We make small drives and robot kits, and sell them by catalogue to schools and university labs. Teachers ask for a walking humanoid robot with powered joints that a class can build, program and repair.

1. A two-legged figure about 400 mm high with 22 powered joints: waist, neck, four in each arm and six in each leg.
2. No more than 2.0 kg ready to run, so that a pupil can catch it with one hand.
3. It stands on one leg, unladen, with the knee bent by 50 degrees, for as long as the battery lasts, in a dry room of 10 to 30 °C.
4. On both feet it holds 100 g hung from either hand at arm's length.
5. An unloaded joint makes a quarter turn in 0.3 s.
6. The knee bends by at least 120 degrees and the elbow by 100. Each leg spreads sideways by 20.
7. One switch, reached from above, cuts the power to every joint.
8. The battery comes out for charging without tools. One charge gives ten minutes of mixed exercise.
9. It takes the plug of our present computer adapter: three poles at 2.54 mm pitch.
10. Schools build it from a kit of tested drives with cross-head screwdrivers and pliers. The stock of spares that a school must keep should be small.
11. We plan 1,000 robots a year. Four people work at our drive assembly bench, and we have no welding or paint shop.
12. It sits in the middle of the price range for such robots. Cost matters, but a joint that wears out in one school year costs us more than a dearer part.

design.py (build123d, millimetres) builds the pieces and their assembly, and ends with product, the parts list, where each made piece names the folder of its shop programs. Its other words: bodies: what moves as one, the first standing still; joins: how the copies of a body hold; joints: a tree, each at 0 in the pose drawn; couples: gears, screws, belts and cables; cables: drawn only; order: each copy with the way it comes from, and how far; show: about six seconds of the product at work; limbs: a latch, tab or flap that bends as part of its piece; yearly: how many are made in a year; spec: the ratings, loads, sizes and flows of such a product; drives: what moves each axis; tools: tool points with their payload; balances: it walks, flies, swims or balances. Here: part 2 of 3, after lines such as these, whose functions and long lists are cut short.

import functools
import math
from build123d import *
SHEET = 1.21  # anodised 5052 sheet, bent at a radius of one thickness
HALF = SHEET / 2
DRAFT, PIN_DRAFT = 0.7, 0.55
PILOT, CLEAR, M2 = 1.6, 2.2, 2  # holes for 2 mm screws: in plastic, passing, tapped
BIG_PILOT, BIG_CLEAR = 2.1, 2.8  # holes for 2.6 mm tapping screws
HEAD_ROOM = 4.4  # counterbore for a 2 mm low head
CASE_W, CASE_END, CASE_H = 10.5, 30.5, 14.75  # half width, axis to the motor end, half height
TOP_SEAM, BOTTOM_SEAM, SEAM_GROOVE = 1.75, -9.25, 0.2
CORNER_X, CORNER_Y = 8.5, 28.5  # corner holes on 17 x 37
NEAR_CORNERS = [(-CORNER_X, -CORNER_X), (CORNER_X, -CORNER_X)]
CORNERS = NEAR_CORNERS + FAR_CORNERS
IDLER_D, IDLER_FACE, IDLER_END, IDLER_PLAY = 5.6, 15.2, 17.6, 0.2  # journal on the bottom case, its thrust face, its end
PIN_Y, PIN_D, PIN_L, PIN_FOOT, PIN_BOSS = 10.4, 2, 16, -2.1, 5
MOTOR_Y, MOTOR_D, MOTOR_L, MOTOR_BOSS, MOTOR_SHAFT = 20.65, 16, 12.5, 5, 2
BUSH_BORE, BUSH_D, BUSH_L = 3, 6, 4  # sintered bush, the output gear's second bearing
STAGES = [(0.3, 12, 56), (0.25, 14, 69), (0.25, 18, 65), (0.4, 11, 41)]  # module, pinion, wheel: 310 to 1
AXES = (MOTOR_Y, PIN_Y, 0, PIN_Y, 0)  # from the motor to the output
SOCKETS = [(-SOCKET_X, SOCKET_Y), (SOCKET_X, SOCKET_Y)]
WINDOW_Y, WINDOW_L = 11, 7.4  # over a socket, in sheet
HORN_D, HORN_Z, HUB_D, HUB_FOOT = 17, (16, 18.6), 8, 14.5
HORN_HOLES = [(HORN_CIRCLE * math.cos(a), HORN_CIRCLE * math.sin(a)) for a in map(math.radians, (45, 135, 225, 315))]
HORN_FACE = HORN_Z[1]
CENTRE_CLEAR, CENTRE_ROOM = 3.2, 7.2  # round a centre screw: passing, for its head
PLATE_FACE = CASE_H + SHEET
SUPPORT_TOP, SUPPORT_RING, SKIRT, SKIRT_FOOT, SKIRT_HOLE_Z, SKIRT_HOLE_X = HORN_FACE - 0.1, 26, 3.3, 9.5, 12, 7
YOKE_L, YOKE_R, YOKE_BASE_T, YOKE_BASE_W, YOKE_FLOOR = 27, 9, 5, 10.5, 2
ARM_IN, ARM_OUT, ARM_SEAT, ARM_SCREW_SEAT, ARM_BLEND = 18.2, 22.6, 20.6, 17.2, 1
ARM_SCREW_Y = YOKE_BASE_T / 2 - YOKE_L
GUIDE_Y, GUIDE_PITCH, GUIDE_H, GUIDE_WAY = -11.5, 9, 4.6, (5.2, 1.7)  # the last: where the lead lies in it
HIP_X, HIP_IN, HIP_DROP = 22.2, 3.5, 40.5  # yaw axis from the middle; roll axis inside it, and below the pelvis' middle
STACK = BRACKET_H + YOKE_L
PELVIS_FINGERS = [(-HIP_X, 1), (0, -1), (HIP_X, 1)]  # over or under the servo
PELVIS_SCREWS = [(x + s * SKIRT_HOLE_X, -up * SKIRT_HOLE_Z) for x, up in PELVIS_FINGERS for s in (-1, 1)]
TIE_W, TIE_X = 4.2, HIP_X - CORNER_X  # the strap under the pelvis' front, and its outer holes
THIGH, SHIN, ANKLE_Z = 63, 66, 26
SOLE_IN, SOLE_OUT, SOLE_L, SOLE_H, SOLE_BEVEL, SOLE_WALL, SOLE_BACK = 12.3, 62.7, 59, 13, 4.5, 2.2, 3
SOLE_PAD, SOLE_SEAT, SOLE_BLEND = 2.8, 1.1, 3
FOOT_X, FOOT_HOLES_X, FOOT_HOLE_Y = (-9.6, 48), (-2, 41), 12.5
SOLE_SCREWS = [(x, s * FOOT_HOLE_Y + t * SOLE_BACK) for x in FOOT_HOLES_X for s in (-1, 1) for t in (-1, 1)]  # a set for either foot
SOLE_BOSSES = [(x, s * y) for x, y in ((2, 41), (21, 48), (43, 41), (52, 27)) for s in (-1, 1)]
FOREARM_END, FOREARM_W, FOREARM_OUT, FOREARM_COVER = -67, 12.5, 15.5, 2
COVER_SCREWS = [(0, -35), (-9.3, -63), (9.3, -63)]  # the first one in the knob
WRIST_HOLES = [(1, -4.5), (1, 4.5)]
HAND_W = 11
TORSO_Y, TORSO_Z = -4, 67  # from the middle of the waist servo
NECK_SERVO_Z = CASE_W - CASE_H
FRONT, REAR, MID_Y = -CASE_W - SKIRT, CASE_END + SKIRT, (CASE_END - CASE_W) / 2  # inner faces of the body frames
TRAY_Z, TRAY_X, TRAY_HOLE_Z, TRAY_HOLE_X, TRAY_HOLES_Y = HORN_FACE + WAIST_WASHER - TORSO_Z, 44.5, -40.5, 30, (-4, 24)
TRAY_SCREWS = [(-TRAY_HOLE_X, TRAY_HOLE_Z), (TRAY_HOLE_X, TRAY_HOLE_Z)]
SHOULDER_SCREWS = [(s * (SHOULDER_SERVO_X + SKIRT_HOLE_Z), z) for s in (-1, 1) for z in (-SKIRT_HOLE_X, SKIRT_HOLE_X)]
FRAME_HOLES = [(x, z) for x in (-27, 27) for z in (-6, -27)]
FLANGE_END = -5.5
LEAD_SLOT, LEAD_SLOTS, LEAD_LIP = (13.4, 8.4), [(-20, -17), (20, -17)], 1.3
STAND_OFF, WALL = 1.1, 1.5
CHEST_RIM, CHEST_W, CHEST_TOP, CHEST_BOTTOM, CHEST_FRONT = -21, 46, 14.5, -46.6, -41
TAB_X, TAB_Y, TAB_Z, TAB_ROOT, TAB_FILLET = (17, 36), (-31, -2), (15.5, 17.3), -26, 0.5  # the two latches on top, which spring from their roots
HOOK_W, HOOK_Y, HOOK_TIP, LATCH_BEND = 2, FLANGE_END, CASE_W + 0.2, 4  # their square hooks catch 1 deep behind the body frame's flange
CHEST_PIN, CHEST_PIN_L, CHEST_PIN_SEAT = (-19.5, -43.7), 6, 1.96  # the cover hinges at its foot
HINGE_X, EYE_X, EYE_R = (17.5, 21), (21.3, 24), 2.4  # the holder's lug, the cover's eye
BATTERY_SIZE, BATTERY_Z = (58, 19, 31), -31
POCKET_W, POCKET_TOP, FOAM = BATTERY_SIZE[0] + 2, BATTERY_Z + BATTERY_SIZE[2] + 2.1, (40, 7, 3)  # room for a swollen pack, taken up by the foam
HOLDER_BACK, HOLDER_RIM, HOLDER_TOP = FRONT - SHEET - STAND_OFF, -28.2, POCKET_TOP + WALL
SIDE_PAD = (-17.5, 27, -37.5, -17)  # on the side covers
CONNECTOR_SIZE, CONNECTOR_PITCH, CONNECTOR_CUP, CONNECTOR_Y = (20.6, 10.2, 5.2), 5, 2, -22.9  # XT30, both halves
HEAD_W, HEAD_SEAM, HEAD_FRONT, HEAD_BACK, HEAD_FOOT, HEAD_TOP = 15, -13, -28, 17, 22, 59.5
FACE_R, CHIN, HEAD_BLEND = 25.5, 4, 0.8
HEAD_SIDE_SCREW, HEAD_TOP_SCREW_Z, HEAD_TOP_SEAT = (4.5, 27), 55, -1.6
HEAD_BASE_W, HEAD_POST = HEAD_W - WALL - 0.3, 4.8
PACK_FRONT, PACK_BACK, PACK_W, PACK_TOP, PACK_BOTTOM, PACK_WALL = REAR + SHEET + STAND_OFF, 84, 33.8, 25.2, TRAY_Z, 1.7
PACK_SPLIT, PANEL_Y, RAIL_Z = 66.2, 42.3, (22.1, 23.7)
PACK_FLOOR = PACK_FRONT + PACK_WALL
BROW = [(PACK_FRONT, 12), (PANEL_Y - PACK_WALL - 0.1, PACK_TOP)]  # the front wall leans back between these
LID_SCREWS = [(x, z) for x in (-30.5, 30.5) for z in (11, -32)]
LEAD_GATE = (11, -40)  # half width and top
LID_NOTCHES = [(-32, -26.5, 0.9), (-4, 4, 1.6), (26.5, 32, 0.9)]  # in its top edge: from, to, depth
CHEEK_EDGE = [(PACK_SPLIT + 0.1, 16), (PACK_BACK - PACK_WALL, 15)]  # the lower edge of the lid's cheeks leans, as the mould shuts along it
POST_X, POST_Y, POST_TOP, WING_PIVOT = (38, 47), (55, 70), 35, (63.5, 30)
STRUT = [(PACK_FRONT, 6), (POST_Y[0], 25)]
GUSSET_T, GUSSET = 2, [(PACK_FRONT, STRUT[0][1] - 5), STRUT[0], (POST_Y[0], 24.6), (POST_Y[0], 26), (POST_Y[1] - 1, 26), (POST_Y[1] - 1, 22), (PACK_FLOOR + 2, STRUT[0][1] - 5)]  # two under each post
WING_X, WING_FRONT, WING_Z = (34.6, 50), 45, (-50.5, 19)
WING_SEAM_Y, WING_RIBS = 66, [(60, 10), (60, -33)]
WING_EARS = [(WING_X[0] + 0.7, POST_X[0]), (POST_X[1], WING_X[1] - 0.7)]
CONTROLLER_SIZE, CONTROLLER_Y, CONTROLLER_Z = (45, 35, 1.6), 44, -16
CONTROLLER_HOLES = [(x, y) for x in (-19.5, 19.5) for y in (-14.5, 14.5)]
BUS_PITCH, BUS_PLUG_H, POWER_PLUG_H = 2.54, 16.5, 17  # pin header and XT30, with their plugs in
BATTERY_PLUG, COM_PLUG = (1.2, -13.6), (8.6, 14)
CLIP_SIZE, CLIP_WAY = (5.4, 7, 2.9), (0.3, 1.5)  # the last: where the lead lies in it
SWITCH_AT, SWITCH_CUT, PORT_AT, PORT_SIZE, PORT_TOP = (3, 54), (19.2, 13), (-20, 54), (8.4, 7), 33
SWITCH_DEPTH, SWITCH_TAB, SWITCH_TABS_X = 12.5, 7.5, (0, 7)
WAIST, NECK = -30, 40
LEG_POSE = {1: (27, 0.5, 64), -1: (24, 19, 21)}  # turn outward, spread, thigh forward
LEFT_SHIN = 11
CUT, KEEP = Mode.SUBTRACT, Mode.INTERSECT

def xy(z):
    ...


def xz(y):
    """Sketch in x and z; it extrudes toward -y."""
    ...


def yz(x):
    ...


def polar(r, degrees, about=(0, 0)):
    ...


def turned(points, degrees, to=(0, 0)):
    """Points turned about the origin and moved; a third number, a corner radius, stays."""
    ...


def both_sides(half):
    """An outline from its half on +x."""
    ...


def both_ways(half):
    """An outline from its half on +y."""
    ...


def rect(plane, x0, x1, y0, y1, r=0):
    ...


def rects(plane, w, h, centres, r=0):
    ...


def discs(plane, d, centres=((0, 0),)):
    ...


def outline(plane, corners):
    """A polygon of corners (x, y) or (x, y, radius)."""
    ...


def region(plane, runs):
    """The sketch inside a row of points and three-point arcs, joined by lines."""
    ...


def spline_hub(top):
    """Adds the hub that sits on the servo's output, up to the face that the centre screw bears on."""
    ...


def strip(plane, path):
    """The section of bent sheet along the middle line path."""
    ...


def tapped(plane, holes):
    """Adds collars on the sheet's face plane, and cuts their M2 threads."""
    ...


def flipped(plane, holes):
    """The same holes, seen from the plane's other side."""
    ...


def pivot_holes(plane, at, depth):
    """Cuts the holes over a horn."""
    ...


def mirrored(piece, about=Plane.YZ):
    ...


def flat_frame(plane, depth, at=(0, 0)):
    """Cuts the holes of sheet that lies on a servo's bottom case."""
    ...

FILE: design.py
def make_pelvis_frame():
    """Three fingers hold the waist servo from below and the hip yaw servos from above"""
    y, z, w, tab = REAR + HALF, CASE_H + HALF, CASE_W, CASE_W - 0.8
    notch = HIP_X - w - tab  # between a finger and the next tab; it ends round
    with BuildPart() as frame:
        extrude(rect(xz(REAR), -HIP_X - w, HIP_X + w, SHEET - CASE_H, CASE_H - SHEET), -SHEET)
        for x, up in PELVIS_FINGERS:
            extrude(strip(yz(x), [(y, 0), (y, up * z), (-w, up * z)]), w, both=True)
            extrude(rects(xz(REAR), 2 * tab, 10, [(x, -up * (CASE_H - 4.5))], 1.2), -SHEET)
            flat_frame(xy(up * CASE_H), up * SHEET, (x, 0))
            extrude(discs(xy(up * CASE_H), SUPPORT_RING + 0.8, [(x + s * HIP_X, 0) for s in (-1, 1) if abs(x + s * HIP_X) < 2 * HIP_X]), up * SHEET, mode=CUT)
        extrude(discs(xz(REAR), notch, both_sides([(tab + notch / 2, CASE_H - SHEET), (w + notch / 2, SHEET - CASE_H)])), -SHEET, mode=CUT)
        extrude(discs(xz(REAR), CLEAR, PELVIS_SCREWS), -SHEET, mode=CUT)
    return frame.part


def make_pelvis_tie():
    """It joins the fronts of the three pelvis servos, so that no hip's torque bends the frame's web"""
    with BuildPart() as strap:
        with BuildSketch():
            SlotCenterToCenter(2 * TIE_X, TIE_W)
        extrude(amount=SHEET)
        extrude(discs(xy(0), CLEAR, both_sides([(CORNER_X, 0), (TIE_X, 0)])), SHEET, mode=CUT)
    return strap.part


def make_base_tray():
    top, z, x, sides = TRAY_HOLE_Z + 3.2, TRAY_Z + HALF, TRAY_X - HALF, [(y, TRAY_HOLE_Z) for y in TRAY_HOLES_Y]
    with BuildPart() as tray:
        extrude(strip(yz(0), [(FRONT + HALF, top), (FRONT + HALF, z), (REAR - HALF, z), (REAR - HALF, top)]), TRAY_X - 4, both=True)
        extrude(strip(xz(MID_Y), [(-x, top), (-x, z), (x, z), (x, top)]), REAR - MID_Y - 4, both=True)
        pivot_holes(xy(z), (0, -TORSO_Y), SHEET)
        tapped(xz(REAR - SHEET), TRAY_SCREWS)
        tapped(*flipped(xz(FRONT + SHEET), TRAY_SCREWS))
        tapped(yz(HALF - x), sides)
        tapped(*flipped(yz(x - HALF), sides))
    return tray.part


def make_body_frame():
    """As the front one; the rear one is the same piece."""
    y, z, w = FRONT - HALF, CASE_W + HALF, 45
    with BuildPart() as frame:
        extrude(strip(yz(0), [(y, TRAY_Z + 1.5), (y, z), (FLANGE_END, z)]), w, both=True)
        extrude(outline(xz(0), both_sides([(w, 20), (w, -11, 2), (w - 2, -14, 2), (w - 2, TRAY_Z + 1.5, 2)])), 20, mode=KEEP)
        extrude(rect(xy(CASE_W), -5.8, 5.8, -9.2, 0, 1), SHEET, mode=CUT)
        extrude(rects(xz(FRONT), *LEAD_SLOT, LEAD_SLOTS, 2), SHEET, mode=CUT)
        extrude(discs(xz(FRONT), CLEAR, SHOULDER_SCREWS + TRAY_SCREWS), SHEET, mode=CUT)
        tapped(*flipped(xz(FRONT), FRAME_HOLES))
        extrude(discs(xy(CASE_W), CLEAR, NEAR_CORNERS), SHEET, mode=CUT)
    return frame.part


def make_neck_bracket():
    """On the +x side of the neck servo; it bridges the two frames."""
    z, x = CASE_W + SHEET + HALF, 12.9
    with BuildPart() as bracket:
        extrude(strip(xz(MID_Y), [(6.3, z), (x, z), (x, 7.6)]), 14.5, both=True)
        extrude(rect(xy(z - HALF), 6.3, x - HALF - SHEET, FRONT + 1, REAR - 1, 0.6), SHEET)
        extrude(rect(xy(0), x - HALF - SHEET - 0.6, x + 2, WINDOW_Y - 6, WINDOW_Y + 4, 0.6), z + HALF, mode=CUT)  # the way down to the shoulder servo's sockets
        extrude(discs(xy(z - HALF), CLEAR, [(CORNER_X, -CORNER_X), (CORNER_X, CORNER_Y)]), SHEET, mode=CUT)
    return bracket.part


# ---------------------------------------------------------------- soles, forearms, hands

def sole_plan(z, inset, inner=None):
    i, x0 = inset, (inset if inner is None else inner) - SOLE_IN
    toe = [(x0 + 3, SOLE_L - 8.5 - i), (21, SOLE_L - i), (SOLE_OUT - 10.5 - 0.7 * i, SOLE_L - 9 - i)]
    side = [(SOLE_OUT - 7 - i, SOLE_L - 13 - 0.7 * i), (SOLE_OUT - i, 0), (SOLE_OUT - 7 - i, 13 + 0.7 * i - SOLE_L)]
    with BuildSketch(xy(z)) as plan:
        add(region(Plane.XY, [[(x0, SOLE_L - 12 - i)], toe, side, [(x, -y) for x, y in reversed(toe)], [(x0, 12 + i - SOLE_L)]]))
        fillet(plan.vertices(), SOLE_BLEND)
    return plan.sketch


def make_sole():
    """The same for both feet: x outward from the ankle roll axis, the floor at z = 0."""
    w = SOLE_WALL
    with BuildPart() as sole:
        loft([sole_plan(0, SOLE_BEVEL, 1.2), sole_plan(SOLE_BEVEL, 0), sole_plan(SOLE_H, 0.2)], ruled=True)
        loft([sole_plan(w, SOLE_BEVEL + 0.7, w + 0.6), sole_plan(SOLE_BEVEL + 0.7, w + 0.2), sole_plan(SOLE_H, w)], ruled=True, mode=CUT)
        extrude(outline(yz(-SOLE_IN - 1), both_sides([(37, SOLE_H + 1), (31, 6.5)])), w + 2, mode=CUT)
        extrude(rects(xy(w), 7, 13, [(x, s * FOOT_HOLE_Y) for x in FOOT_HOLES_X for s in (-1, 1)], 2), SOLE_PAD - w)
        extrude(discs(xy(w), 5.4, SOLE_BOSSES), 5, taper=1)
        extrude(discs(xy(w + 5), 2.8, SOLE_BOSSES), -w - 5, taper=1, mode=CUT)
        extrude(rects(xy(w), 44, 1.3, [(22, s * 34) for s in (-1, 1)]), 3)
        extrude(rect(xy(0), 4, 35, -22, 22, 1.5), 0.6, mode=CUT)
        extrude(rect(xy(w), 17.5, 22, -20, 20, 1), -0.45, mode=CUT)  # room for the servo's end as the ankle rolls
        extrude(discs(xy(0), 9, [(11.5, 0), (27.5, 0)]), w, mode=CUT)
        extrude(rects(xy(0), 24, 4, [(21, s * 39) for s in (-1, 1)], 1.9), w, mode=CUT)
        extrude(discs(xy(0), 2.5, [(x, s * y) for x, y in ((-4, 29), (8, 28), (21, 28), (36, 28), (10, 45), (33, 45), (53, 14), (54, 5)) for s in (-1, 1)]), w, mode=CUT)
        extrude(discs(xy(0), HEAD_ROOM, SOLE_SCREWS + SOLE_BOSSES), SOLE_SEAT, mode=CUT)
        extrude(discs(xy(0), CLEAR, SOLE_SCREWS), SOLE_PAD, mode=CUT)
    return sole.part


def make_forearm():
    """Open on the inner side; a web carries the cover's bosses."""
    w, wall, end, web, grip = FOREARM_W, 1.7, 2.6, 7, 2 * M2
    with BuildPart() as arm:
        extrude(outline(xy(FOREARM_END), both_ways([(FOREARM_OUT, w), (-15, w - 0.35)])), -YOKE_L - FOREARM_END)
        extrude(outline(xz(0), [(FOREARM_OUT, -20), (-14.5, -20), (-14.5, -35, 1.5), (-6, -43.5, 3), (-6, -55.5, 3), (-12, -61.5, 1.5), (-12, -75), (FOREARM_OUT, -75)]), w, both=True, mode=KEEP)
        for x, depth in ((FOREARM_OUT, web + wall - FOREARM_OUT), (-15, web + 15)):
            extrude(rect(yz(x), wall - w, w - wall, FOREARM_END + end, -YOKE_L - end, 1), depth, taper=PIN_DRAFT, mode=CUT)
        extrude(discs(yz(web + wall), 4.6, COVER_SCREWS), FOREARM_OUT - web - wall, taper=PIN_DRAFT)
        for z, holes, root in ((-YOKE_L - grip + 1.2, HORN_HOLES, -7), (FOREARM_END + grip - 1.2, WRIST_HOLES, -2)):  # ribs that take the screws
            extrude(rects(yz(web + 0.5), 4.4, 2.4, [(s * abs(holes[0][1]), z) for s in (-1, 1)], 0.6), root - web - 0.5, taper=PIN_DRAFT)
        extrude(discs(yz(FOREARM_OUT), PILOT, COVER_SCREWS), -4.8, mode=CUT)
        extrude(discs(xy(-YOKE_L), PILOT, HORN_HOLES), -grip, mode=CUT)
        extrude(discs(xy(FOREARM_END), PILOT, WRIST_HOLES), grip, mode=CUT)
    return arm.part


def make_forearm_cover():
    w, face, knob = FOREARM_W, FOREARM_OUT + FOREARM_COVER, COVER_SCREWS[0]
    with BuildPart() as cover:
        extrude(rect(yz(FOREARM_OUT), -w, w, FOREARM_END, -YOKE_L - 0.1), FOREARM_COVER)
        chamfer(cover.faces().sort_by(Axis.X)[-1].edges(), 0.6)
        extrude(discs(yz(face), 15, [knob]), 3.5, taper=3)
        extrude(discs(yz(face + 3.5), HEAD_ROOM, [knob]), -3.5, taper=1, mode=CUT)
        extrude(discs(yz(face + 3.5), 1.8, [polar(5.1, a, knob) for a in range(0, 360, 45)]), -4, taper=1, mode=CUT)
        extrude(rect(yz(FOREARM_OUT), 1.8 - w, w - 1.8, -52, -50.8), -1.5)  # it locates the cover
        extrude(discs(yz(FOREARM_OUT), CLEAR, COVER_SCREWS), FOREARM_COVER, mode=CUT)
    return cover.part


def finger_grooves():
    """What is cut from the fingertips to set off four fingers; it is open downward."""
    with BuildPart() as grooves:
        for y in (-HAND_W / 2 + 0.5, 0, HAND_W / 2 - 0.5):
            extrude(outline(xz(y), [(15, -21), (13.6, -23), (6.9, -34.3), (4, -34.3), (4, -40), (15, -40)]), 0.4, both=True)
    return grooves.part


def make_left_hand():
    """The wrist's face lies at z = 0, the back of the hand at +x, the thumb at the front."""
    palm = [(-4, 0), (9, 0), (9, -3), (13, -3, 1), (13.8, -15), (-9.5, -15, 1), (-9.5, -3, 1), (-4, -3)]
    fingers = [(9.4, -14), (13.2, -14), (13.8, -24.5, 3), (7.4, -35.5, 0.8), (4.8, -33.8, 0.8), (10.2, -23.6, 2)]
    thumb = [(-11, -4, 0.6), (-8, -4), (-7.2, -15), (-7, -25, 0.8), (-10.2, -25, 1.2), (-11.5, -15, 2)]
    with BuildPart() as hand:
        for way in (-1, 1):
            extrude(outline(xz(0), palm), way * HAND_W, taper=PIN_DRAFT)
            extrude(outline(xz(0), fingers), way * (HAND_W - 1), taper=PIN_DRAFT)
            extrude(outline(xz(0), [(12, -4.5), (15.2, -5), (15.2, -12), (12, -12.6)]), way * 6, taper=2)
        extrude(outline(xz(0), thumb), HAND_W - 0.5, taper=PIN_DRAFT)
        add(finger_grooves(), mode=CUT)
        extrude(discs(xz(0.5 - HAND_W), 1.4, [(-9.2, -17.5), (-8.8, -21.5)]), -2.5, mode=CUT)
        for way in (-1, 1):
            extrude(outline(xz(way * HAND_W), [(-4, -15.5), (-2.5, -9, 2), (4.5, -9, 2), (6, -15.5)]), way * 0.6, dir=(0, -1, 0), mode=CUT)
        extrude(discs(xz(HAND_W), 2.2, [(0, -12.5)]), 2, mode=CUT)
        extrude(rect(xy(0), -3.8, 8.8, 0.3 - HAND_W, HAND_W - 0.3), -1)
        extrude(rect(xy(-15), -6.9, 4.2, 2 - HAND_W, HAND_W - 2, 1), 10.4, taper=PIN_DRAFT, mode=CUT)  # the hollow of the palm
        extrude(rect(xy(0), 6, 11.2, 2 - HAND_W, HAND_W - 2, 1), -13, taper=PIN_DRAFT, mode=CUT)
        extrude(discs(xy(0), CLEAR, WRIST_HOLES), -YOKE_FLOOR, mode=CUT)
        extrude(discs(xy(-5), HEAD_ROOM, WRIST_HOLES), 5 - YOKE_FLOOR, mode=CUT)
    return hand.part


def make_right_hand():
    return mirrored(make_left_hand())


# ---------------------------------------------------------------- head

def make_head_base():
    """In the neck servo's coordinates."""
    floor, y, z = HEAD_FOOT + WALL + 0.6 - NECK_SERVO_Z, HEAD_SIDE_SCREW[0], HEAD_SIDE_SCREW[1] - NECK_SERVO_Z
    w = HEAD_BASE_W
    with BuildPart() as base:
        extrude(discs(xy(floor), 11.8), HORN_Z[0] - floor, taper=DRAFT)
        extrude(rect(xy(floor), -w, w, -8, 7.4), 2)
        extrude(rects(xy(floor), HEAD_POST, 5.2, [(s * (w - HEAD_POST / 2), y) for s in (-1, 1)]), z + 2.6 - floor, taper=PIN_DRAFT)
        spline_hub(HORN_FACE)
        extrude(discs(xy(floor + 2), CENTRE_ROOM + 0.3), HORN_FACE - floor - 2, taper=DRAFT, mode=CUT)
        extrude(discs(yz(0), PILOT, [(y, z)]), w, both=True, mode=CUT)
    return base.part


@functools.cache
def face_body(i):
    """The front of the head, less a wall of i."""
    w, tip, top, foot = HEAD_W - i, HEAD_FRONT + i, HEAD_TOP - i, HEAD_FOOT + i
    r, chin = FACE_R - i, CHIN - i / 2
    with BuildPart() as chin_cone:
        revolve(outline(Plane.XZ, [(0, foot), (r - chin, foot), (r + 2, foot + chin + 2), (r + 2, top), (0, top)]), Axis.Z)
    with BuildPart() as body:
        extrude(region(xy(foot), [[(-w, HEAD_SEAM)], [(0.2 - w, tip + 6.5 - i / 2)], [(1.6 - w, tip + 3.8 - i / 3), (0, tip), (w - 1.6, tip + 3.8 - i / 3)], [(w - 0.2, tip + 6.5 - i / 2)], [(w, HEAD_SEAM)]]), top - foot)
        extrude(outline(yz(0), [(HEAD_SEAM, foot), (HEAD_SEAM, top), (tip - 1, top - 0.3), (tip - 1, foot + 0.3)]), w + 1, both=True, mode=KEEP)
        if not i:
            fillet([e for e in body.edges() if e.bounding_box().min.Z > top - 0.5 and e.center().Y < HEAD_SEAM - 1], HEAD_BLEND)
        add(Pos(0, HEAD_FRONT + FACE_R) * chin_cone.part, mode=KEEP)
    return body.part


def make_head_face():
    boss = [(0, HEAD_TOP_SCREW_Z)]
    with BuildPart() as face:
        add(face_body(0))
        add(face_body(WALL), mode=CUT)
        extrude(discs(xz(HEAD_FRONT + 1), 4.5, boss), HEAD_FRONT + 1 - HEAD_TOP_SEAT + WALL, taper=PIN_DRAFT)
        extrude(rect(xz(HEAD_FRONT + 1), -1.9, 1.9, HEAD_TOP_SCREW_Z, HEAD_TOP - 1), HEAD_FRONT + 1 - HEAD_SEAM, taper=PIN_DRAFT)
        extrude(discs(xz(HEAD_TOP_SEAT - WALL), PILOT, boss), 5.1, mode=CUT)
        for s in (-1, 1):  # tongues that locate it
            extrude(rect(xz(HEAD_FRONT + 4), s * (HEAD_W - WALL - 1.3), s * (HEAD_W - WALL + 0.1), 31, 49), HEAD_FRONT + 4 - HEAD_SEAM, taper=PIN_DRAFT)
            extrude(rect(xz(HEAD_SEAM), s * (HEAD_W - WALL - 1.15), s * (HEAD_W - WALL - 0.08), 32, 48), -2)
    return face.part


@functools.cache
def skull_body(i):
    """The back of the head, less a wall of i."""
    w, top, foot, back = HEAD_W - i, HEAD_TOP - i, HEAD_FOOT + i, HEAD_BACK - i
    with BuildPart() as hump:
        extrude(region(xz(HEAD_SEAM), [[(-w, foot)], [(w, foot)], [(w, 46 - i / 2), (0, 51 - i), (-w, 46 - i / 2)]]), HEAD_SEAM - back, taper=DRAFT)
        if not i:
            fillet(hump.faces().sort_by(Axis.Y)[-1].edges().sort_by(Axis.Z)[1:], HEAD_BLEND)
    with BuildPart() as body:
        extrude(rect(xz(HEAD_SEAM), -w, w, foot, top), HEAD_SEAM - back, taper=DRAFT)
        extrude(outline(yz(0), [(-2 - i / 2, top + 1), (10 - i, 44.5 - i / 2), (10 - i, 40), (30, 40), (30, top + 1)]), w + 1, both=True, mode=CUT)
        if not i:
            fillet([e for e in body.edges() if e.center().Z > 50 and e.center().Y > HEAD_SEAM + 1], HEAD_BLEND)
        add(hump.part)
        extrude(outline(yz(0), [(8 - i / 3, foot), (back + 1, foot + 4.5 - i / 3), (back + 1, foot)]), w + 1, both=True, mode=CUT)
    return body.part


def make_head_back():
    top = [(0, HEAD_TOP_SCREW_Z)]
    with BuildPart() as room:
        add(skull_body(WALL))
        extrude(rect(xz(HEAD_TOP_SEAT - WALL), -3.3, 3.3, HEAD_TOP_SCREW_Z - 3.3, HEAD_TOP + 4, 3.2), -12, taper=-1, mode=CUT)
    with BuildPart() as back:
        add(skull_body(0))
        add(room.part, mode=CUT)
        extrude(discs(xz(HEAD_TOP_SEAT + 12), HEAD_ROOM - 0.1, top), 12, taper=PIN_DRAFT, mode=CUT)
        extrude(discs(xz(HEAD_TOP_SEAT), CLEAR, top), WALL, mode=CUT)
        extrude(outline(xy(HEAD_FOOT - 1), both_sides([(6.5, HEAD_SEAM - 1), (6.2, 6.2, 6)])), WALL + 1.5, mode=CUT)
        extrude(outline(yz(0), [(-6, HEAD_TOP), (-5, HEAD_TOP - 0.3), (-4, HEAD_TOP)]), 5, both=True, mode=CUT)  # the mark on the crown
        extrude(discs(xz(HEAD_BACK), 2.5, [(0, 45), (0, 31)]), WALL, mode=CUT)
        extrude(discs(yz(0), CLEAR, [HEAD_SIDE_SCREW]), HEAD_W, both=True, mode=CUT)
        for s in (-1, 1):
            extrude(discs(yz(s * (HEAD_W - 0.5)), HEAD_ROOM, [HEAD_SIDE_SCREW]), s, mode=CUT)
    return back.part


# ---------------------------------------------------------------- chest

@functools.cache
def chest_body(i):
    """The chest cover's form, less a wall of i."""
    w, top, foot, tip = CHEST_W - i, CHEST_TOP - i, CHEST_BOTTOM + i, CHEST_FRONT + i
    with BuildPart() as rim:
        extrude(outline(xz(CHEST_RIM), both_sides([(w, top - 1.2, 6 - i), (w, foot + 0.4, 11 - i)])), 8 - i, taper=2)
        fillet(rim.faces().sort_by(Axis.Y)[0].edges(), 2.2 - i)
    with BuildPart() as body:
        extrude(outline(xz(CHEST_RIM), both_sides([(w - 3.4, top, 8.5 - i), (w - 3.4, -28 + i / 4, 25 - i), (w - 15 + i / 2, foot, 9 - i)])), 22, taper=2)
        extrude(region(yz(0), [[(0, 20)], [(tip + 1.6, 20), (tip, -6), (tip + 5.8, -52)], [(0, -52)]]), w, both=True, mode=KEEP)
        fillet(max(body.faces().filter_by(GeomType.CYLINDER), key=lambda f: f.area).edges(), 6 - i)
        add(rim.part)
    return body.part


def make_chest_cover():
    (x0, x1), (y0, y1), (under, top), (pin_y, pin_z) = TAB_X, TAB_Y, TAB_Z, CHEST_PIN
    hook = [(HOOK_Y, under + 0.2), (HOOK_Y, HOOK_TIP), (HOOK_Y + 1, HOOK_TIP), (y1 - 0.9, CHEST_TOP - 1), (y1 - 0.9, under + 0.2)]
    tab = [(y0, CHEST_TOP - 1), (y0 + 0.3, top - 0.3, 1.5), (y1, top, 1.5), (y1, CHEST_TOP - 1.2), (HOOK_Y, CHEST_TOP - 1.2), (HOOK_Y, under), (TAB_ROOT, under, TAB_FILLET), (TAB_ROOT, CHEST_TOP - 1)]
    hooks = [(s * x, (HOOK_TIP + CHEST_TOP) / 2) for s in (-1, 1) for x in (x0 + HOOK_W / 2 + 0.3, x1 - HOOK_W / 2 - 0.3)]
    eyes = [(s * sum(EYE_X) / 2, pin_z) for s in (-1, 1)]
    with BuildPart() as ribs:  # in line with the hooks and the eyes
        extrude(rects(xz(CHEST_RIM), HOOK_W + 0.1, CHEST_TOP - HOOK_TIP + 0.1, hooks), 20, taper=-PIN_DRAFT)
        extrude(rects(xz(CHEST_RIM), EYE_X[1] - EYE_X[0], 2 * EYE_R, eyes), 20, taper=-PIN_DRAFT)
        add(chest_body(WALL / 2), mode=KEEP)
    with BuildPart() as panels:  # the shallow recesses under the neck and at the foot
        extrude(rect(xz(CHEST_RIM - 3), -14, 14, CHEST_TOP - 0.7, CHEST_TOP + 3, 1), 20, taper=-2)
        extrude(rect(xz(CHEST_RIM - 8.5), -21, 21, CHEST_BOTTOM - 2, CHEST_BOTTOM + 5, 1.5), 20, taper=-2)
        add(chest_body(0.5), mode=CUT)
    with BuildPart() as latch:
        extrude(outline(yz(x0), tab), x1 - x0)
        extrude(outline(xy(CHEST_TOP - 2), [(x0 + 0.3, y0, 2), (x1 - 0.3, y0, 2), (x1, y1 + 0.1, 1), (x0, y1 + 0.1, 1)]), 6, mode=KEEP)
        extrude(rect(xz(y1 + 1), x0 - 0.15, x1 + 0.15, 0, top + 0.15, 2), y1 - y0 + 2, taper=PIN_DRAFT, mode=KEEP)  # rounds its long edges
        for x in (x0 + 0.3, x1 - 0.3 - HOOK_W):
            extrude(outline(yz(x), hook), HOOK_W)
    with BuildPart() as cover:
        add(chest_body(0))
        add(panels.part, mode=CUT)
        add(chest_body(WALL), mode=CUT)
        add([latch.part, mirrored(latch.part), ribs.part])
        extrude(rect(xz(CHEST_RIM), 1 - x0, x0 - 1, CHEST_TOP - WALL + 0.1, CHEST_TOP - 0.1), CHEST_RIM - HOLDER_BACK, taper=DRAFT)
        for s in (-1, 1):  # the hinge's eyes, and notches for the holder's lugs
            extrude(outline(yz(s * EYE_X[0]), [(CHEST_RIM, pin_z - EYE_R), (pin_y + EYE_R, pin_z - EYE_R + 0.05, EYE_R - 0.1), (pin_y + EYE_R, pin_z + EYE_R - 0.05, EYE_R - 0.1), (CHEST_RIM, pin_z + EYE_R)]), s * (EYE_X[1] - EYE_X[0]), dir=(1, 0, 0))
            extrude(outline(xy(CHEST_BOTTOM - 1), [(s * (HINGE_X[0] - 0.5), CHEST_RIM), (s * (EYE_X[0] - 0.02), CHEST_RIM), (s * (EYE_X[0] - 0.2), HOLDER_RIM - 0.8), (s * (HINGE_X[0] - 0.3), HOLDER_RIM - 0.8)]), WALL + 2, dir=(0, 0, 1), mode=CUT)
        extrude(discs(yz(0), CLEAR, [CHEST_PIN]), EYE_X[1], both=True, mode=CUT)
    return cover.part


def stand_offs(y, way):
    """Adds four pads that seat on a body frame, and their counterbored holes."""
    extrude(discs(xz(y), 7, FRAME_HOLES), -way * (STAND_OFF + 0.5))
    extrude(discs(xz(y + way * WALL), HEAD_ROOM, FRAME_HOLES), -way * 2, mode=CUT)
    extrude(discs(xz(y), CLEAR, FRAME_HOLES), -way * 3, mode=CUT)


def lead_lips(y, way, wall, slots):
    """Adds lips that line a body frame's slots, so that no lead bears on the sheet's edge, and cuts the way through them"""
    (w, h), length = LEAD_SLOT, STAND_OFF + SHEET + 0.3
    extrude(rects(xz(y), w - 0.4, h - 0.4, slots, 1.8), way * length)
    extrude(rects(xz(y + way * wall), w - 0.4 - 2 * LEAD_LIP, h - 0.4 - 2 * LEAD_LIP, slots, 0.5), way * (length + wall), mode=CUT)


def make_battery_holder():
    """It also carries the chest cover's hinge and the battery's connector"""
    w, foot, depth = POCKET_W / 2, BATTERY_Z - 0.15, HOLDER_BACK - HOLDER_RIM
    (y, z), (slot_x, slot_z), shelf = CHEST_PIN, LEAD_SLOTS[0], HOLDER_TOP + CONNECTOR_SIZE[2] + 0.25
    lug = [(HOLDER_RIM, foot), (HOLDER_RIM, z - EYE_R), (y + EYE_R, z - EYE_R + 0.15, EYE_R - 0.1), (y + EYE_R, foot)]
    with BuildPart() as holder:
        for s in (-1, 1):
            extrude(rect(xz(HOLDER_RIM), s * HINGE_X[0], s * HINGE_X[1], z - 2 * EYE_R, foot), -depth, taper=PIN_DRAFT)
        extrude(outline(yz(0), lug), HINGE_X[1], both=True, mode=KEEP)
        extrude(rect(xz(HOLDER_RIM), -w - WALL, w + WALL, foot - WALL, HOLDER_TOP, 2), -depth, taper=DRAFT)
        extrude(rect(xz(HOLDER_RIM), -9, -1, POCKET_TOP, shelf + WALL), -depth, taper=DRAFT)  # the connector lies under this shelf
        extrude(rect(xz(HOLDER_RIM), -9.5, -0.5, HOLDER_TOP - 0.15, shelf), WALL - depth, taper=DRAFT, mode=CUT)
        extrude(rect(xz(HOLDER_RIM), -w, w, foot, POCKET_TOP, 0.6), WALL - depth, taper=DRAFT, mode=CUT)
        extrude(discs(yz(0), CHEST_PIN_SEAT, [CHEST_PIN]), HINGE_X[1], both=True, mode=CUT)
        stand_offs(FRONT - SHEET, -1)
        lead_lips(HOLDER_BACK, -1, WALL, LEAD_SLOTS[:1])
        extrude(rect(xz(FRONT - SHEET), slot_x - 2.6, slot_x + 2.6, slot_z, HOLDER_TOP + 1), STAND_OFF + WALL + 1.2, mode=CUT)  # the power leads run down here
    return holder.part

def make_battery_pad():
    """Foam tape under the pocket's roof, drawn before the pack squeezes it; its adhesive face lies at z = 0"""
    with BuildPart() as pad:
        extrude(rects(xy(0), *FOAM[:2], [(0, 0)]), -FOAM[2])
    return pad.part


def make_battery():
    with BuildPart() as pack:
        extrude(rects(xy(0), *BATTERY_SIZE[:2], [(0, 0)]), BATTERY_SIZE[2])
        fillet(pack.edges(), 2)
    return pack.part


def make_battery_connector():
    """Both halves, plugged together along x; it lies on z = 0"""
    length, width, height = CONNECTOR_SIZE
    with BuildPart() as connector:
        extrude(rects(yz(0), width, height, [(0, height / 2)], 1), length / 2, both=True)
        extrude(discs(yz(0), 2.4, both_sides([(CONNECTOR_PITCH / 2, height / 2)])), length / 2 + CONNECTOR_CUP, both=True)
    return connector.part


def make_chest_pin():
    """The ridges of its grooved half are left off"""
    with BuildPart() as pin:
        extrude(discs(xy(0), 2), CHEST_PIN_L)
        chamfer(pin.edges().filter_by(GeomType.CIRCLE), 0.2)
    return pin.part


def make_left_side_cover():
    x, face, pad, front = TRAY_X, CHEST_W, SIDE_PAD, CHEST_RIM + 0.3  # the gap lets the chest cover be pushed home until its hooks drop
    with BuildPart() as cover:
        extrude(outline(yz(x), [(front, CHEST_BOTTOM + 0.5), (REAR - 3, CHEST_BOTTOM + 0.5, 2), (REAR + 1.5, -39, 2), (REAR + 1.5, -20, 2), (REAR - 2.5, -14.5, 2), (HOLDER_BACK, -14.5, 1.5), (HOLDER_BACK, CHEST_TOP - 5, 1), (front, CHEST_TOP - 5)]), face - x)
        extrude(rect(yz(face), *pad, 4), 2, taper=45)
        extrude(rect(yz(x), pad[0] + 0.8, pad[1] - 0.8, pad[2] + 0.8, pad[3] - 0.8, 3.4), 2, taper=45, mode=CUT)
        extrude(rect(yz(face + 2), -13, 18, pad[2] + 6, pad[3] - 6, 1.5), -0.5, taper=30, mode=CUT)
        extrude(rect(yz(x), front + 0.4, front + 2, TRAY_HOLE_Z, CHEST_TOP - 6.5), -3.5, taper=DRAFT)  # it stiffens the upright
        extrude(discs(yz(x), CLEAR, [(y, TRAY_HOLE_Z) for y in TRAY_HOLES_Y]), WALL, mode=CUT)
    return cover.part


def make_right_side_cover():
    return mirrored(make_left_side_cover())


# ---------------------------------------------------------------- backpack

def pack_rib(x0, x1, z0, z1, to):
    extrude(rect(xz(PACK_FLOOR), x0, x1, z0, z1), PACK_FLOOR - to, taper=PIN_DRAFT)


def make_backpack_base():
    w, t, root, out = PACK_W, PACK_WALL, 2.2, POST_X[1]
    lid, studs = PACK_BACK - t, [(x, CONTROLLER_Z + z) for x, z in CONTROLLER_HOLES]
    with BuildPart() as posts:
        extrude(rects(xz(POST_Y[0]), out - POST_X[0], POST_TOP - 24, both_sides([(sum(POST_X) / 2, (POST_TOP + 24) / 2)]), 1.2), POST_Y[0] - POST_Y[1], taper=PIN_DRAFT)
        fillet(posts.edges().group_by(Axis.Y)[-1], 0.8)
    with BuildPart() as gussets:  # they carry the posts on the struts and the front wall
        webs = both_sides([(POST_X[0] + GUSSET_T / 2 + 0.1, POST_TOP / 2), (out - GUSSET_T / 2 - 0.1, POST_TOP / 2)])
        extrude(rects(xz(PACK_FRONT + 1), GUSSET_T, 2 * POST_TOP, webs), PACK_FRONT - POST_Y[1], taper=PIN_DRAFT)
        extrude(outline(yz(0), GUSSET), out, both=True, mode=KEEP)
    with BuildPart() as base:
        extrude(outline(xz(PACK_FRONT), both_sides([(w, BROW[0][1]), (w, STRUT[0][1]), (out, STRUT[0][1]), (out, -53, 2), (POST_X[0], -53), (POST_X[0], PACK_BOTTOM)])), -t)
        pack_rib(-w, w, PACK_BOTTOM, PACK_BOTTOM + root, 76)
        for s in (-1, 1):
            pack_rib(s * (w - root), s * w, 8, PACK_TOP, PACK_SPLIT)
            pack_rib(s * (w - root), s * w, PACK_BOTTOM, -28, 76)
            pack_rib(s * (w - root - 1.3), s * (w - 1), RAIL_Z[1], PACK_TOP, PACK_SPLIT)  # rails for the top panel
            pack_rib(s * (w - root - 1.3), s * (w - 1), RAIL_Z[0] - 1.6, RAIL_Z[0], PACK_SPLIT)
            pack_rib(s * POST_X[0], s * (out - 1), -53, -53 + root, lid - 0.3)
            pack_rib(s * (out - root), s * out, -52, -40, lid - 0.1)
        for x, z in LID_SCREWS:
            pack_rib(x, math.copysign(w - 1, x), z - 0.8, z + 0.8, PACK_SPLIT)
        extrude(discs(xz(PACK_FLOOR), 4.4, LID_SCREWS), PACK_FLOOR - lid, taper=PIN_DRAFT)
        extrude(discs(xz(lid), PILOT, LID_SCREWS), 5, mode=CUT)
        extrude(outline(yz(0), [*BROW, (BROW[1][0], 30), (PACK_FRONT - 1, 30), (PACK_FRONT - 1, BROW[0][1])]), w, both=True, mode=CUT)
        extrude(outline(yz(0), [*BROW, (BROW[1][0] + t, PACK_TOP), (PACK_FLOOR, BROW[0][1])]), w - 0.2, both=True)
        add(posts.part)
        for s in (-1, 1):
            extrude(outline(yz(s * (w - 0.5)), [*STRUT, (STRUT[1][0] + 1, 25), (STRUT[1][0] + 1, 23.2), (PACK_FLOOR, STRUT[0][1] - 1), (PACK_FRONT, STRUT[0][1] - 1)]), s * (out - w + 0.5))
            extrude(outline(yz(s * (POST_X[0] + 1)), [(POST_Y[0] - 2, 21), (POST_Y[0] + 1, 24.5), (POST_Y[0] + 4.5, 24.5)]), s * (out - POST_X[0] - 2), dir=(1, 0, 0))  # the strut runs on under the post
            extrude(outline(yz(s * out), [*STRUT, (STRUT[1][0], STRUT[1][1] + 1.5), (PACK_FRONT, STRUT[0][1] + 1.5)]), -s * 1.4, dir=(1, 0, 0))  # the rib along the strut's edge
            extrude(rect(xz(POST_Y[0]), s * (POST_X[0] + 2), s * (out - 2), 26.2, POST_TOP - 1.8), POST_Y[0] - WING_PIVOT[0] + 2.7, taper=DRAFT, mode=CUT)
            extrude(discs(xz(PACK_FRONT + 8), 2.6, [(s * 42.5, 17.5)]), -8, mode=CUT)
        add(gussets.part)
        extrude(discs(yz(0), BIG_PILOT, [WING_PIVOT]), out, both=True, mode=CUT)
        extrude(discs(xz(PACK_FLOOR), 4.4, studs), PACK_FLOOR - CONTROLLER_Y, taper=1)
        extrude(discs(xz(CONTROLLER_Y), PILOT, studs), 5, mode=CUT)
        lead_lips(PACK_FRONT, 1, t, LEAD_SLOTS)
        stand_offs(REAR + SHEET, 1)
    return base.part


def make_backpack_lid():
    t, y, top, step = PACK_WALL, PACK_BACK, PACK_TOP + 0.4, 76.1
    skin = [(PACK_SPLIT + 0.1, top), (y, top - 4.5, 6), (y, -37, 1.5), (step + t, -39.5), (step + t, PACK_BOTTOM), (step, PACK_BOTTOM), (step, -38.3), (y - t, -35.8), (y - t, top - 5.8, 4.3), (PACK_SPLIT + 0.1, top - t)]
    with BuildPart() as lid:
        extrude(outline(yz(0), skin), PACK_W, both=True)
        for s in (-1, 1):
            extrude(outline(xy(CHEEK_EDGE[1][1]), [(s * PACK_W, y - 1), (s * PACK_W, PACK_SPLIT + 0.1), (s * (PACK_W - 1.3), PACK_SPLIT + 0.1), (s * (PACK_W - 1.6), y - 1)]), 9)
        extrude(outline(yz(0), [*CHEEK_EDGE, (y - t, 0), (PACK_SPLIT, 0)]), PACK_W, both=True, mode=CUT)
        extrude(outline(yz(0), [(PACK_SPLIT, top), (y, top - 4.5, 6), (y, 0), (y + 5, 0), (y + 5, 40), (PACK_SPLIT, 40)]), PACK_W, both=True, mode=CUT)
        extrude(outline(xy(-60), [(PACK_W, PACK_SPLIT), (PACK_W - 0.25, y + 1), (PACK_W + 1, y + 1), (PACK_W + 1, PACK_SPLIT)]), 100, mode=CUT)
        extrude(outline(xy(-60), [(-PACK_W, PACK_SPLIT), (0.25 - PACK_W, y + 1), (-PACK_W - 1, y + 1), (-PACK_W - 1, PACK_SPLIT)]), 100, mode=CUT)
        extrude(rect(xz(y), -25.5, 25.5, -34, 13, 2), 0.3, mode=CUT)
        extrude(rect(xz(y), -22.5, 22.5, -31, 9.5, 1.5), 0.65, mode=CUT)
        extrude(rect(xz(step), -LEAD_GATE[0], LEAD_GATE[0], PACK_BOTTOM - 3, LEAD_GATE[1], 2), -t, mode=CUT)
        for x0, x1, depth in LID_NOTCHES:
            extrude(rect(xy(top), x0, x1, PACK_SPLIT - 1, PACK_SPLIT + depth, 0.6), -t - 1, mode=CUT)
        extrude(discs(xz(y), CLEAR, LID_SCREWS), t, mode=CUT)
    return lid.part


def make_top_panel():
    w, under, (px, py), (pw, pl) = PACK_W - 2.2, RAIL_Z[0] + 0.05, PORT_AT, PORT_SIZE
    with BuildPart() as panel:
        extrude(rect(xy(under), 0.1 - w, w - 0.1, PANEL_Y, PACK_SPLIT), RAIL_Z[1] - 0.05 - under)
        extrude(rect(xy(under), 1.4 - w, w - 1.4, PANEL_Y, PACK_SPLIT), PACK_TOP - under)
        extrude(rect(xy(under), 3 - w, w - 3, PANEL_Y + 1.6, PACK_SPLIT - 1.6, 1), PACK_TOP - 1.8 - under, mode=CUT)
        extrude(rect(xy(PACK_TOP), -w, w, PACK_SPLIT - 3.6, PACK_SPLIT - 3.1), -0.25, mode=CUT)  # seam
        extrude(rects(xy(PACK_TOP), pw + 3, pl + 3, [PORT_AT], 0.8), PORT_TOP - PACK_TOP, taper=1)
        for x in (px - pw / 2, px + pw / 2):
            extrude(outline(yz(x), [(py, PACK_TOP), (py + pl / 2 + 3.2, PACK_TOP), (py + pl / 2 + 1.4, PACK_TOP + 3), (py, PACK_TOP + 3)]), 0.45, both=True)
        extrude(rects(xy(under), pw + 0.15, pl + 0.15, [PORT_AT]), PORT_TOP - 1 - under, taper=PIN_DRAFT, mode=CUT)
        extrude(rects(xy(under), pw - 0.6, 2.6, [(px, py - 1.9), (px, py + 1.9)]), PORT_TOP, mode=CUT)
        extrude(rects(xy(under), *SWITCH_CUT, [SWITCH_AT]), 5, mode=CUT)
        extrude(discs(xy(under), 3, [(18.5, py), (26, py)]), 5, mode=CUT)
        extrude(discs(xy(under), 1.5, [(x, py + s * 4.6) for x in (18.5, 26) for s in (-1, 1)]), 5, mode=CUT)
    return panel.part


@functools.cache
def wing_body():
    with BuildPart() as body:
        extrude(outline(xy(WING_Z[0]), [(WING_X[0], WING_FRONT), (WING_X[1], WING_FRONT), (WING_X[1], PACK_BACK, 2.5), (WING_X[0], PACK_BACK)]), WING_Z[1] - WING_Z[0], taper=PIN_DRAFT)
    return body.part


def over_wing():
    """What is cut away round the wing's ears."""
    top, (y, z) = WING_Z[1], WING_PIVOT
    return outline(yz(0), [(WING_FRONT - 1, top - 14), (y - 5.5, z + 5, 3), (y + 6, z + 5, 4), (PACK_BACK - 2, top), (PACK_BACK + 1, top - 3), (PACK_BACK + 1, 50), (WING_FRONT - 1, 50)])


def make_left_wing():
    t, (foot, top), z = PACK_WALL, WING_Z, WING_PIVOT[1]
    with BuildPart() as wing:
        add(wing_body())
        extrude(rect(xy(foot), 30, WING_X[1] - t, 40, PACK_BACK - t, 1), top - t - foot, taper=PIN_DRAFT, mode=CUT)
        extrude(rect(xy(top - t), 30, WING_X[1] - t - 0.65, 40, 72), t, mode=CUT)
        for (x0, x1), front in zip(WING_EARS, (POST_Y[0] + 2.5, WING_FRONT + 1)):
            extrude(rect(xy(top), x0, x1, front, PACK_BACK - 1.5), z + 6 - top, taper=PIN_DRAFT)
        extrude(over_wing(), WING_X[1], mode=CUT)
        extrude(rects(yz(WING_X[1] - 1), 8, 1.8, WING_RIBS, 0.6), 2.2, taper=3)
        lean = (WING_RIBS[0][1] - foot) * math.tan(math.radians(PIN_DRAFT))
        extrude(outline(xz(WING_SEAM_Y), [(WING_X[1] - 0.25, foot), (WING_X[1], foot), (WING_X[1], WING_RIBS[0][1]), (WING_X[1] - 0.25 - lean, WING_RIBS[0][1])]), 0.25, both=True, mode=CUT)  # seam
        extrude(discs(yz(0), BIG_CLEAR, [WING_PIVOT]), WING_X[1], mode=CUT)
    return wing.part


def make_right_wing():
    return mirrored(make_left_wing())


def make_controller_board():
    """Bare board, underside at z = 0"""
    with BuildPart() as board:
        extrude(rects(xy(0), *CONTROLLER_SIZE[:2], [(0, 0)]), CONTROLLER_SIZE[2])
        extrude(discs(xy(0), CLEAR, CONTROLLER_HOLES), CONTROLLER_SIZE[2], mode=CUT)
        extrude(discs(xy(0), 1.8, turned(both_sides([(CONNECTOR_PITCH / 2, 0)]), 0, BATTERY_PLUG)), CONTROLLER_SIZE[2], mode=CUT)
    return board.part


def make_switch_housing():
    """Rocker switch for a cut-out of 19.2 x 13; its rim seats at z = 0."""
    length, width = SWITCH_CUT
    with BuildPart() as housing:
        extrude(rects(xy(0), 21, 15, [(0, 0)], 1), 2)
        chamfer(housing.faces().sort_by(Axis.Z)[-1].edges(), 0.5)
        extrude(rects(xy(0), length - 0.3, width - 0.3, [(0, 0)]), -SWITCH_DEPTH)
        for s in (-1, 1):
            extrude(outline(xz(0), [(s * (length / 2 - 0.2), -1.4), (s * (length / 2 + 0.55), -2.9), (s * (length / 2 - 0.2), -8)]), 2.8, both=True)
        extrude(rects(xy(-4.6), length - 2.3, width - 1.7, [(0, 0)]), 10, mode=CUT)
        extrude(discs(xz(0), 1.3, [(0, 1)]), width / 2 - 0.4, both=True, mode=CUT)
        extrude(rects(xy(-SWITCH_DEPTH), 0.8, 4.8, [(x, 0) for x in SWITCH_TABS_X]), -SWITCH_TAB)
    return housing.part


def make_switch_rocker():
    with BuildPart() as rocker:
        extrude(outline(xz(0), turned([(0, 1.3), (7.4, 3.2), (8, 0), (7.6, -2), (-7.6, -2), (-8, 0), (-7.4, 3.2)], 10, (0, 1))), SWITCH_CUT[1] / 2 - 1, both=True)
        extrude(discs(xz(0), 1.2, [(0, 1)]), SWITCH_CUT[1] / 2 - 0.45, both=True)
    return rocker.part


def make_pc_socket():
    """Two three-pole sockets of 2.54 pitch in one block; its face lies at z = 0."""
    with BuildPart() as socket:
        extrude(rects(xy(0), *PORT_SIZE, [(0, 0)]), -9)
        extrude(rects(xy(0), 1, 1, [(x, y) for x in (-2.54, 0, 2.54) for y in (-1.9, 1.9)]), -6, mode=CUT)
    return socket.part


def make_bus_plug():
    """Three-pole header of 2.54 pitch. Only the header is soldered, but it is drawn as one with its plug"""
    with BuildPart() as plug:
        extrude(rects(xy(0), 3 * BUS_PITCH, BUS_PITCH, [(0, 0)], 0.3), BUS_PLUG_H)
        extrude(rects(xy(2.5), BUS_PITCH / 2, 0.6, [(BUS_PITCH, BUS_PITCH / 2 + 0.2)]), 8)  # its key
    return plug.part


def make_power_plug():
    """Upright XT30; its two bevels key it. Only the header is soldered, but it is drawn as one with its plug"""
    w, h = CONNECTOR_SIZE[1] / 2, CONNECTOR_SIZE[2] / 2
    with BuildPart() as plug:
        extrude(outline(xy(0), both_ways([(w, h - 1.6), (w - 1.6, h), (-w, h, 0.5)])), POWER_PLUG_H - CONNECTOR_CUP)
        extrude(discs(xy(0), 2.4, both_sides([(CONNECTOR_PITCH / 2, 0)])), POWER_PLUG_H)  # solder cups
    return plug.part


def make_cable_tie():
    """Its strap is drawn as a plain ring"""
    with BuildPart() as tie:
        extrude(discs(xy(-1.25), 5), 2.5)
        extrude(rect(xy(-2), 1.9, 5.4, -2, 2, 0.5), 4)
        extrude(discs(xy(-2), 3.5), 4, mode=CUT)
    return tie.part


def make_lead_clip():
    """Its adhesive face lies at z = 0; the lead runs along y under its finger."""
    w, length, h = CLIP_SIZE
    with BuildPart() as clip:
        extrude(rects(xy(0), w, length, [(0, 0)], 0.6), 0.9)
        extrude(outline(xz(0), [(-w / 2, 0.5), (-w / 2, h, 1), (w / 2, h, 0.3), (w / 2, h - 0.8), (1 - w / 2, h - 0.8), (1 - w / 2, 0.5)]), length / 2 - 1, both=True)
    return clip.part


# ---------------------------------------------------------------- assembly

PLACES, POSED, BODIES = {}, {}, {"pelvis": []}
JOINS, JOINTS, COUPLES, DRIVES, GROUPS, CABLES = [], [], [], [], [], []
LEFT, BACK, UP = Vector(1, 0, 0), Vector(0, 1, 0), Vector(0, 0, 1)
SIDES = {1: "left", -1: "right"}
OVER = Rot(0, 180, 0)  # onto a servo's other face
SCREWS = {  # diameter, length, head diameter, head height, point, pitch (negative: it cuts its own thread)
    "Case screw": (2, 22, 3.8, 0.9, 0.8, -0.6),
    "Tie screw": (2, 25, 3.8, 0.9, 0.8, -0.6),
    "Short tapping screw": (2, 4, 3.4, 0.9, 0.5, -0.6),  # it takes 1.3 diameters of thread, the whole thickness of a horn
    "Shoulder screw": (2, 5, 3.8, 0.9, 0.5, -0.6),
    "Tapping screw": (2, 6, 3.8, 0.9, 0.5, -0.6),
    "Neck screw": (2, 8, 3.8, 0.9, 0.5, -0.6),
    "Machine screw": (2, 4, 3.8, 0.9, 0.2, 0.4),
    "Centre screw": (3, 6, 6.6, 1.3, 0.4, 0.5),
    "Idler screw": (2.6, 6, 6.8, 0.9, 0.8, -0.9),
    "Yoke screw": (2.6, 12, 5, 1.4, 0.8, -0.9),
    "Wing screw": (2.6, 14, 5, 1.4, 0.8, -0.9),
}


def put(piece, body, place):
    """Lists a copy of a piece on a body, and gives its name."""
    PLACES.setdefault(piece, []).append(place)
    name = f"{piece}-{len(PLACES[piece])}"
    BODIES.setdefault(body, []).append(name)
    return name


def frame(base, at, out, ahead):
    """The place at a point of base with its z along out and its y along ahead."""
    return base * Plane(at, ahead.cross(out), out).location


def point(place, at=(0, 0, 0)):
    return list((place * Pos(*at)).position)


def way(place, along):
    return list((place * Pos(*along)).position - place.position)


def seen_from(base, place, at=(0, 0, 0)):
    return (base.inverse() * place * Pos(*at)).position


def first(name):
    return {"put": [name]}


def fit(names, place, side, travel):
    """A step of the order: the copies come from that side of place."""
    return {"put": [names] if isinstance(names, str) else names, "from": way(place, side), "travel": travel}


def hook_on(name, place, *moves):
    """A step of the order with several moves, from its place outward."""
    return {"put": [name], "path": [way(place, move) for move in moves]}


def group(name, steps):
    GROUPS.append({"group": name, "steps": steps})
    return f"@{name}"


def screws(kind, body, place, holes=((0, 0),), z=0, sunk=0):
    """Screws that bear at the height z of place and point to its -z."""
    return fit([put(kind, body, place * Pos(x, y, z)) for x, y in holes], place, UP, SCREWS[kind][1] + sunk + 0.5)


def mounted(piece, body, place, side, travel):
    return fit(put(piece, body, place), place, side, travel)


def hinge(name, on, moves, place, axis, **more):
    JOINTS.append({"name": name, "type": "hinge", "on": on, "moves": moves, "at": point(place), "axis": way(place, axis), **more})


class Servo:
    """One servo with all its pieces. Its case lies on the body case at place; its output turns with the body output, which lies at turned.
    plated lists the corners whose case screws also hold a bracket; play is what that bracket leaves on either side."""

    def __init__(self, name, case, place, output, turned_to, plated=(), play=0):
        self.name, self.case, self.place, self.output, self.turned, self.plated, self.seat = name, case, place, output, turned_to, plated, PLATE_FACE + play
        self.shafts = [f"{name} {shaft}" for shaft in ("motor", "first gear", "second gear", "third gear")]
        ahead = seen_from(place, turned_to, (1, 0, 0))
        angles = [math.degrees(math.atan2(ahead.Y, ahead.X))]
        for k in (3, 2, 1, 0):  # each pinion is turned so that a gap faces its wheel's tooth
            toward, (_, pinion, wheel) = 90 if AXES[k] > AXES[k + 1] else -90, STAGES[k]
            angles.insert(0, toward + 180 + 180 / pinion - (angles[0] - toward) * wheel / pinion)
        self.shaft_places = [place * Pos(0, y, 0) * Rot(0, 0, angle) for y, angle in zip(AXES[:4], angles)]
        self.gears = [put(*gear) for gear in zip(("Motor pinion", "First gear", "Second gear", "Third gear", "Output gear"), [*self.shafts, output], [*self.shaft_places, turned_to])]
        middle, top, bottom, pot, outer = (put(piece, case, place) for piece in ("Middle case", "Top case", "Bottom case", "Potentiometer", "Bearing outer ring"))
        wiper, inner = put("Potentiometer shaft", output, turned_to), put("Bearing inner ring", output, turned_to)
        self.motor = [put("Motor", case, place * Pos(0, MOTOR_Y, 0)), put("Motor rotor", self.shafts[0], self.shaft_places[0])]
        pin, bush = put("Gear pin", case, place * Pos(0, PIN_Y, PIN_FOOT)), put("Output bush", case, place * Pos(0, 0, TOP_SEAM - BUSH_L))
        board, sockets = put("Servo board", case, place * Pos(0, 0, BOTTOM_SEAM)), [put("Servo socket", case, place * Pos(x, y, BOTTOM_SEAM)) for x, y in SOCKETS]
        JOINS.extend([*pair, "press"] for pair in ((self.gears[0], self.motor[1]), (inner, self.gears[4]), (wiper, self.gears[4]), (bush, middle), (pin, middle)))
        JOINS.extend([part, middle, "glue"] for part in (self.motor[0], pot))
        JOINS.extend([part, middle, "snap"] for part in (top, bottom))
        JOINS.extend([part, board, "solder"] for part in (pot, *sockets))
        motor = group(f"{name} motor", [first(self.gears[0]), fit(self.motor, place, -UP, 5)])
        shaft = group(f"{name} output", [first(self.gears[4]), fit([outer, inner], place, UP, 10)])
        driver = group(f"{name} board", [first(board), fit(sockets, place, -UP, 5)])
        self.steps = [first(middle), fit([bush, pin], place, UP, 6), fit(motor, place, -UP, 20), *[fit(gear, place, UP, 15) for gear in self.gears[1:4]], fit(shaft, place, UP, 22),
                      fit(top, place, UP, 20), fit([pot, wiper], place, -UP, 10), fit(driver, place, -UP, 5), fit(bottom, place, -UP, 10)]
        if len(plated) < 4:
            self.steps.append(self.case_screws([c for c in CORNERS if c not in plated], CASE_H))

    def case_screws(self, corners, seat):
        return screws("Case screw", self.case, self.place * OVER, [(-x, y) for x, y in corners], seat)

    def under_screws(self):
        """They hold a bracket on the bottom case."""
        return self.case_screws(self.plated, self.seat)

    def top_screws(self):
        """They hold a bracket on the top case."""
        return screws("Tapping screw", self.case, self.place, self.plated, self.seat)

    def centre_screw(self, seat=HORN_FACE):
        return screws("Centre screw", self.output, self.turned, z=seat)

    def idler_screw(self):
        return screws("Idler screw", self.case, self.place * OVER, z=IDLER_END)

    def horn_screws(self, face=Pos()):
        """They hold sheet on the horn, or on the free horn."""
        return screws("Short tapping screw", self.output, self.turned * face, HORN_HOLES, HORN_FACE + SHEET)

    def bare(self):
        return group(f"{self.name} servo", self.steps)

    def supported(self, tied=None):
        """With supporter and horn, for a joint that is carried on one side. The corner tied gets its screw with the pelvis tie."""
        self.steps += [mounted("Supporter", self.case, self.place, UP, 12), screws("Tapping screw", self.case, self.place, [c for c in CORNERS if c != tied], PLATE_FACE),
                       mounted("Horn", self.output, self.turned, UP, 6), self.centre_screw()]
        return self.bare()

    def with_horns(self):
        """With horn and free horn, for a sheet fork."""
        self.steps += [mounted("Horn", self.output, self.turned, UP, 6), mounted("Free horn", self.output, self.turned * OVER, UP, 6), self.idler_screw()]
        return self.bare()

    def drives(self, on, place, axis, limits, angle):
        """Its joint, whose limits count from the upright stance, and the gear train that follows it."""
        moves, sense = (self.output, 1) if on == self.case else (self.case, -1)
        POSED[self.name] = angle
        hinge(self.name, on, moves, place, axis, range=[limit - angle for limit in limits])
        for k in (3, 2, 1, 0):
            hinge(self.shafts[k], self.case, self.shafts[k], Pos(self.shaft_places[k].position), Vector(way(place, axis)) * sense)
            COUPLES.append({"follows": self.shafts[k], "drive": [*self.shafts, self.name][k + 1], "ratio": -STAGES[k][2] / STAGES[k][1], "between": self.gears[k:k + 2]})
        DRIVES.append({"joint": self.name, "by": self.motor, "rated": 0.6, "peak": 1.37, "speed": 429})  # 0.98 N m an ampere: 0.61 A without end, 1.4 A for a second; speed at 11.1 V, a tenth less on the 9.9 V pack


class Yoke:
    """The yoke on a servo's output; its base lies at -y of the output's place."""

    def __init__(self, servo):
        self.servo, self.body, self.place = servo, servo.output, servo.turned
        self.base = frame(self.place, (0, -YOKE_L, 0), BACK, LEFT)

    def arm(self, piece, place):
        return [mounted(piece, self.body, place, UP, 8), screws("Yoke screw", self.body, place, [(0, ARM_SCREW_Y)], ARM_SCREW_SEAT)]

    def opened(self, kind):
        """The base with its screws of that kind, and the driven arm."""
        return [mounted("Yoke base", self.body, self.base, UP, 8), screws(kind, self.body, self.base, HORN_HOLES, YOKE_FLOOR), *self.arm("Driven arm", self.place)]

    def takes(self, link):
        return hook_on(link, self.place, -UP * 4, BACK * 45)

    def goes_on(self, link):
        return hook_on(link, self.place, UP * 4, -BACK * 45)

    def closed(self, hook=None):
        """The idler arm, and a cable guide whose hook points that way."""
        steps = [self.servo.centre_screw(ARM_SEAT), *self.arm("Idler arm", self.place * OVER), self.servo.idler_screw()]
        if hook:
            self.guide = self.place * OVER * Pos(0, GUIDE_Y, ARM_OUT)
            if Vector(way(self.guide, LEFT)).dot(Vector(hook)) < 0:
                self.guide *= Rot(0, 0, 180)
            steps += [mounted("Cable guide", self.body, self.guide, UP, 5), screws("Tapping screw", self.body, self.guide, [(0, s * GUIDE_PITCH / 2) for s in (-1, 1)], YOKE_FLOOR)]
        return steps


def long_side(sign):
    return [(x, y) for x, y in CORNERS if x * sign > 0]


def cos(degrees):
    return math.cos(math.radians(degrees))


def leg_height(s, shin):
    _, spread, thigh = LEG_POSE[s]
    return HIP_DROP + (2 * STACK + THIGH * cos(thigh) + SHIN * cos(shin)) * cos(spread) + ANKLE_Z


PELVIS_Z = leg_height(1, LEFT_SHIN)
RIGHT_SHIN = -math.degrees(math.acos((PELVIS_Z - leg_height(-1, 90)) / (SHIN * cos(LEG_POSE[-1][1]))))
PELVIS = Pos(0, 0, PELVIS_Z)
TORSO = PELVIS * Rot(0, 0, WAIST) * Pos(0, TORSO_Y, TORSO_Z)
SERVOS, YOKES, LINKS, CLIPS = {}, {}, {}, {}


def servo(name, *place, **plated):
    SERVOS[name] = Servo(name, *place, **plated)
    return SERVOS[name]


def yoke(of):
    YOKES[of.name] = Yoke(of)
    return YOKES[of.name]


def clip(name, body, place, on):
    """Sticks a lead clip on the last copy of that piece."""
    CLIPS[name] = body, place
    step = mounted("Lead clip", body, place, UP, 4)
    JOINS.append([*step["put"], f"{on}-{len(PLACES[on])}", "glue"])
    return step


def handed(s):
    """Turns a piece of the left side round for the right."""
    return Rot(0, 0, 90 - 90 * s)
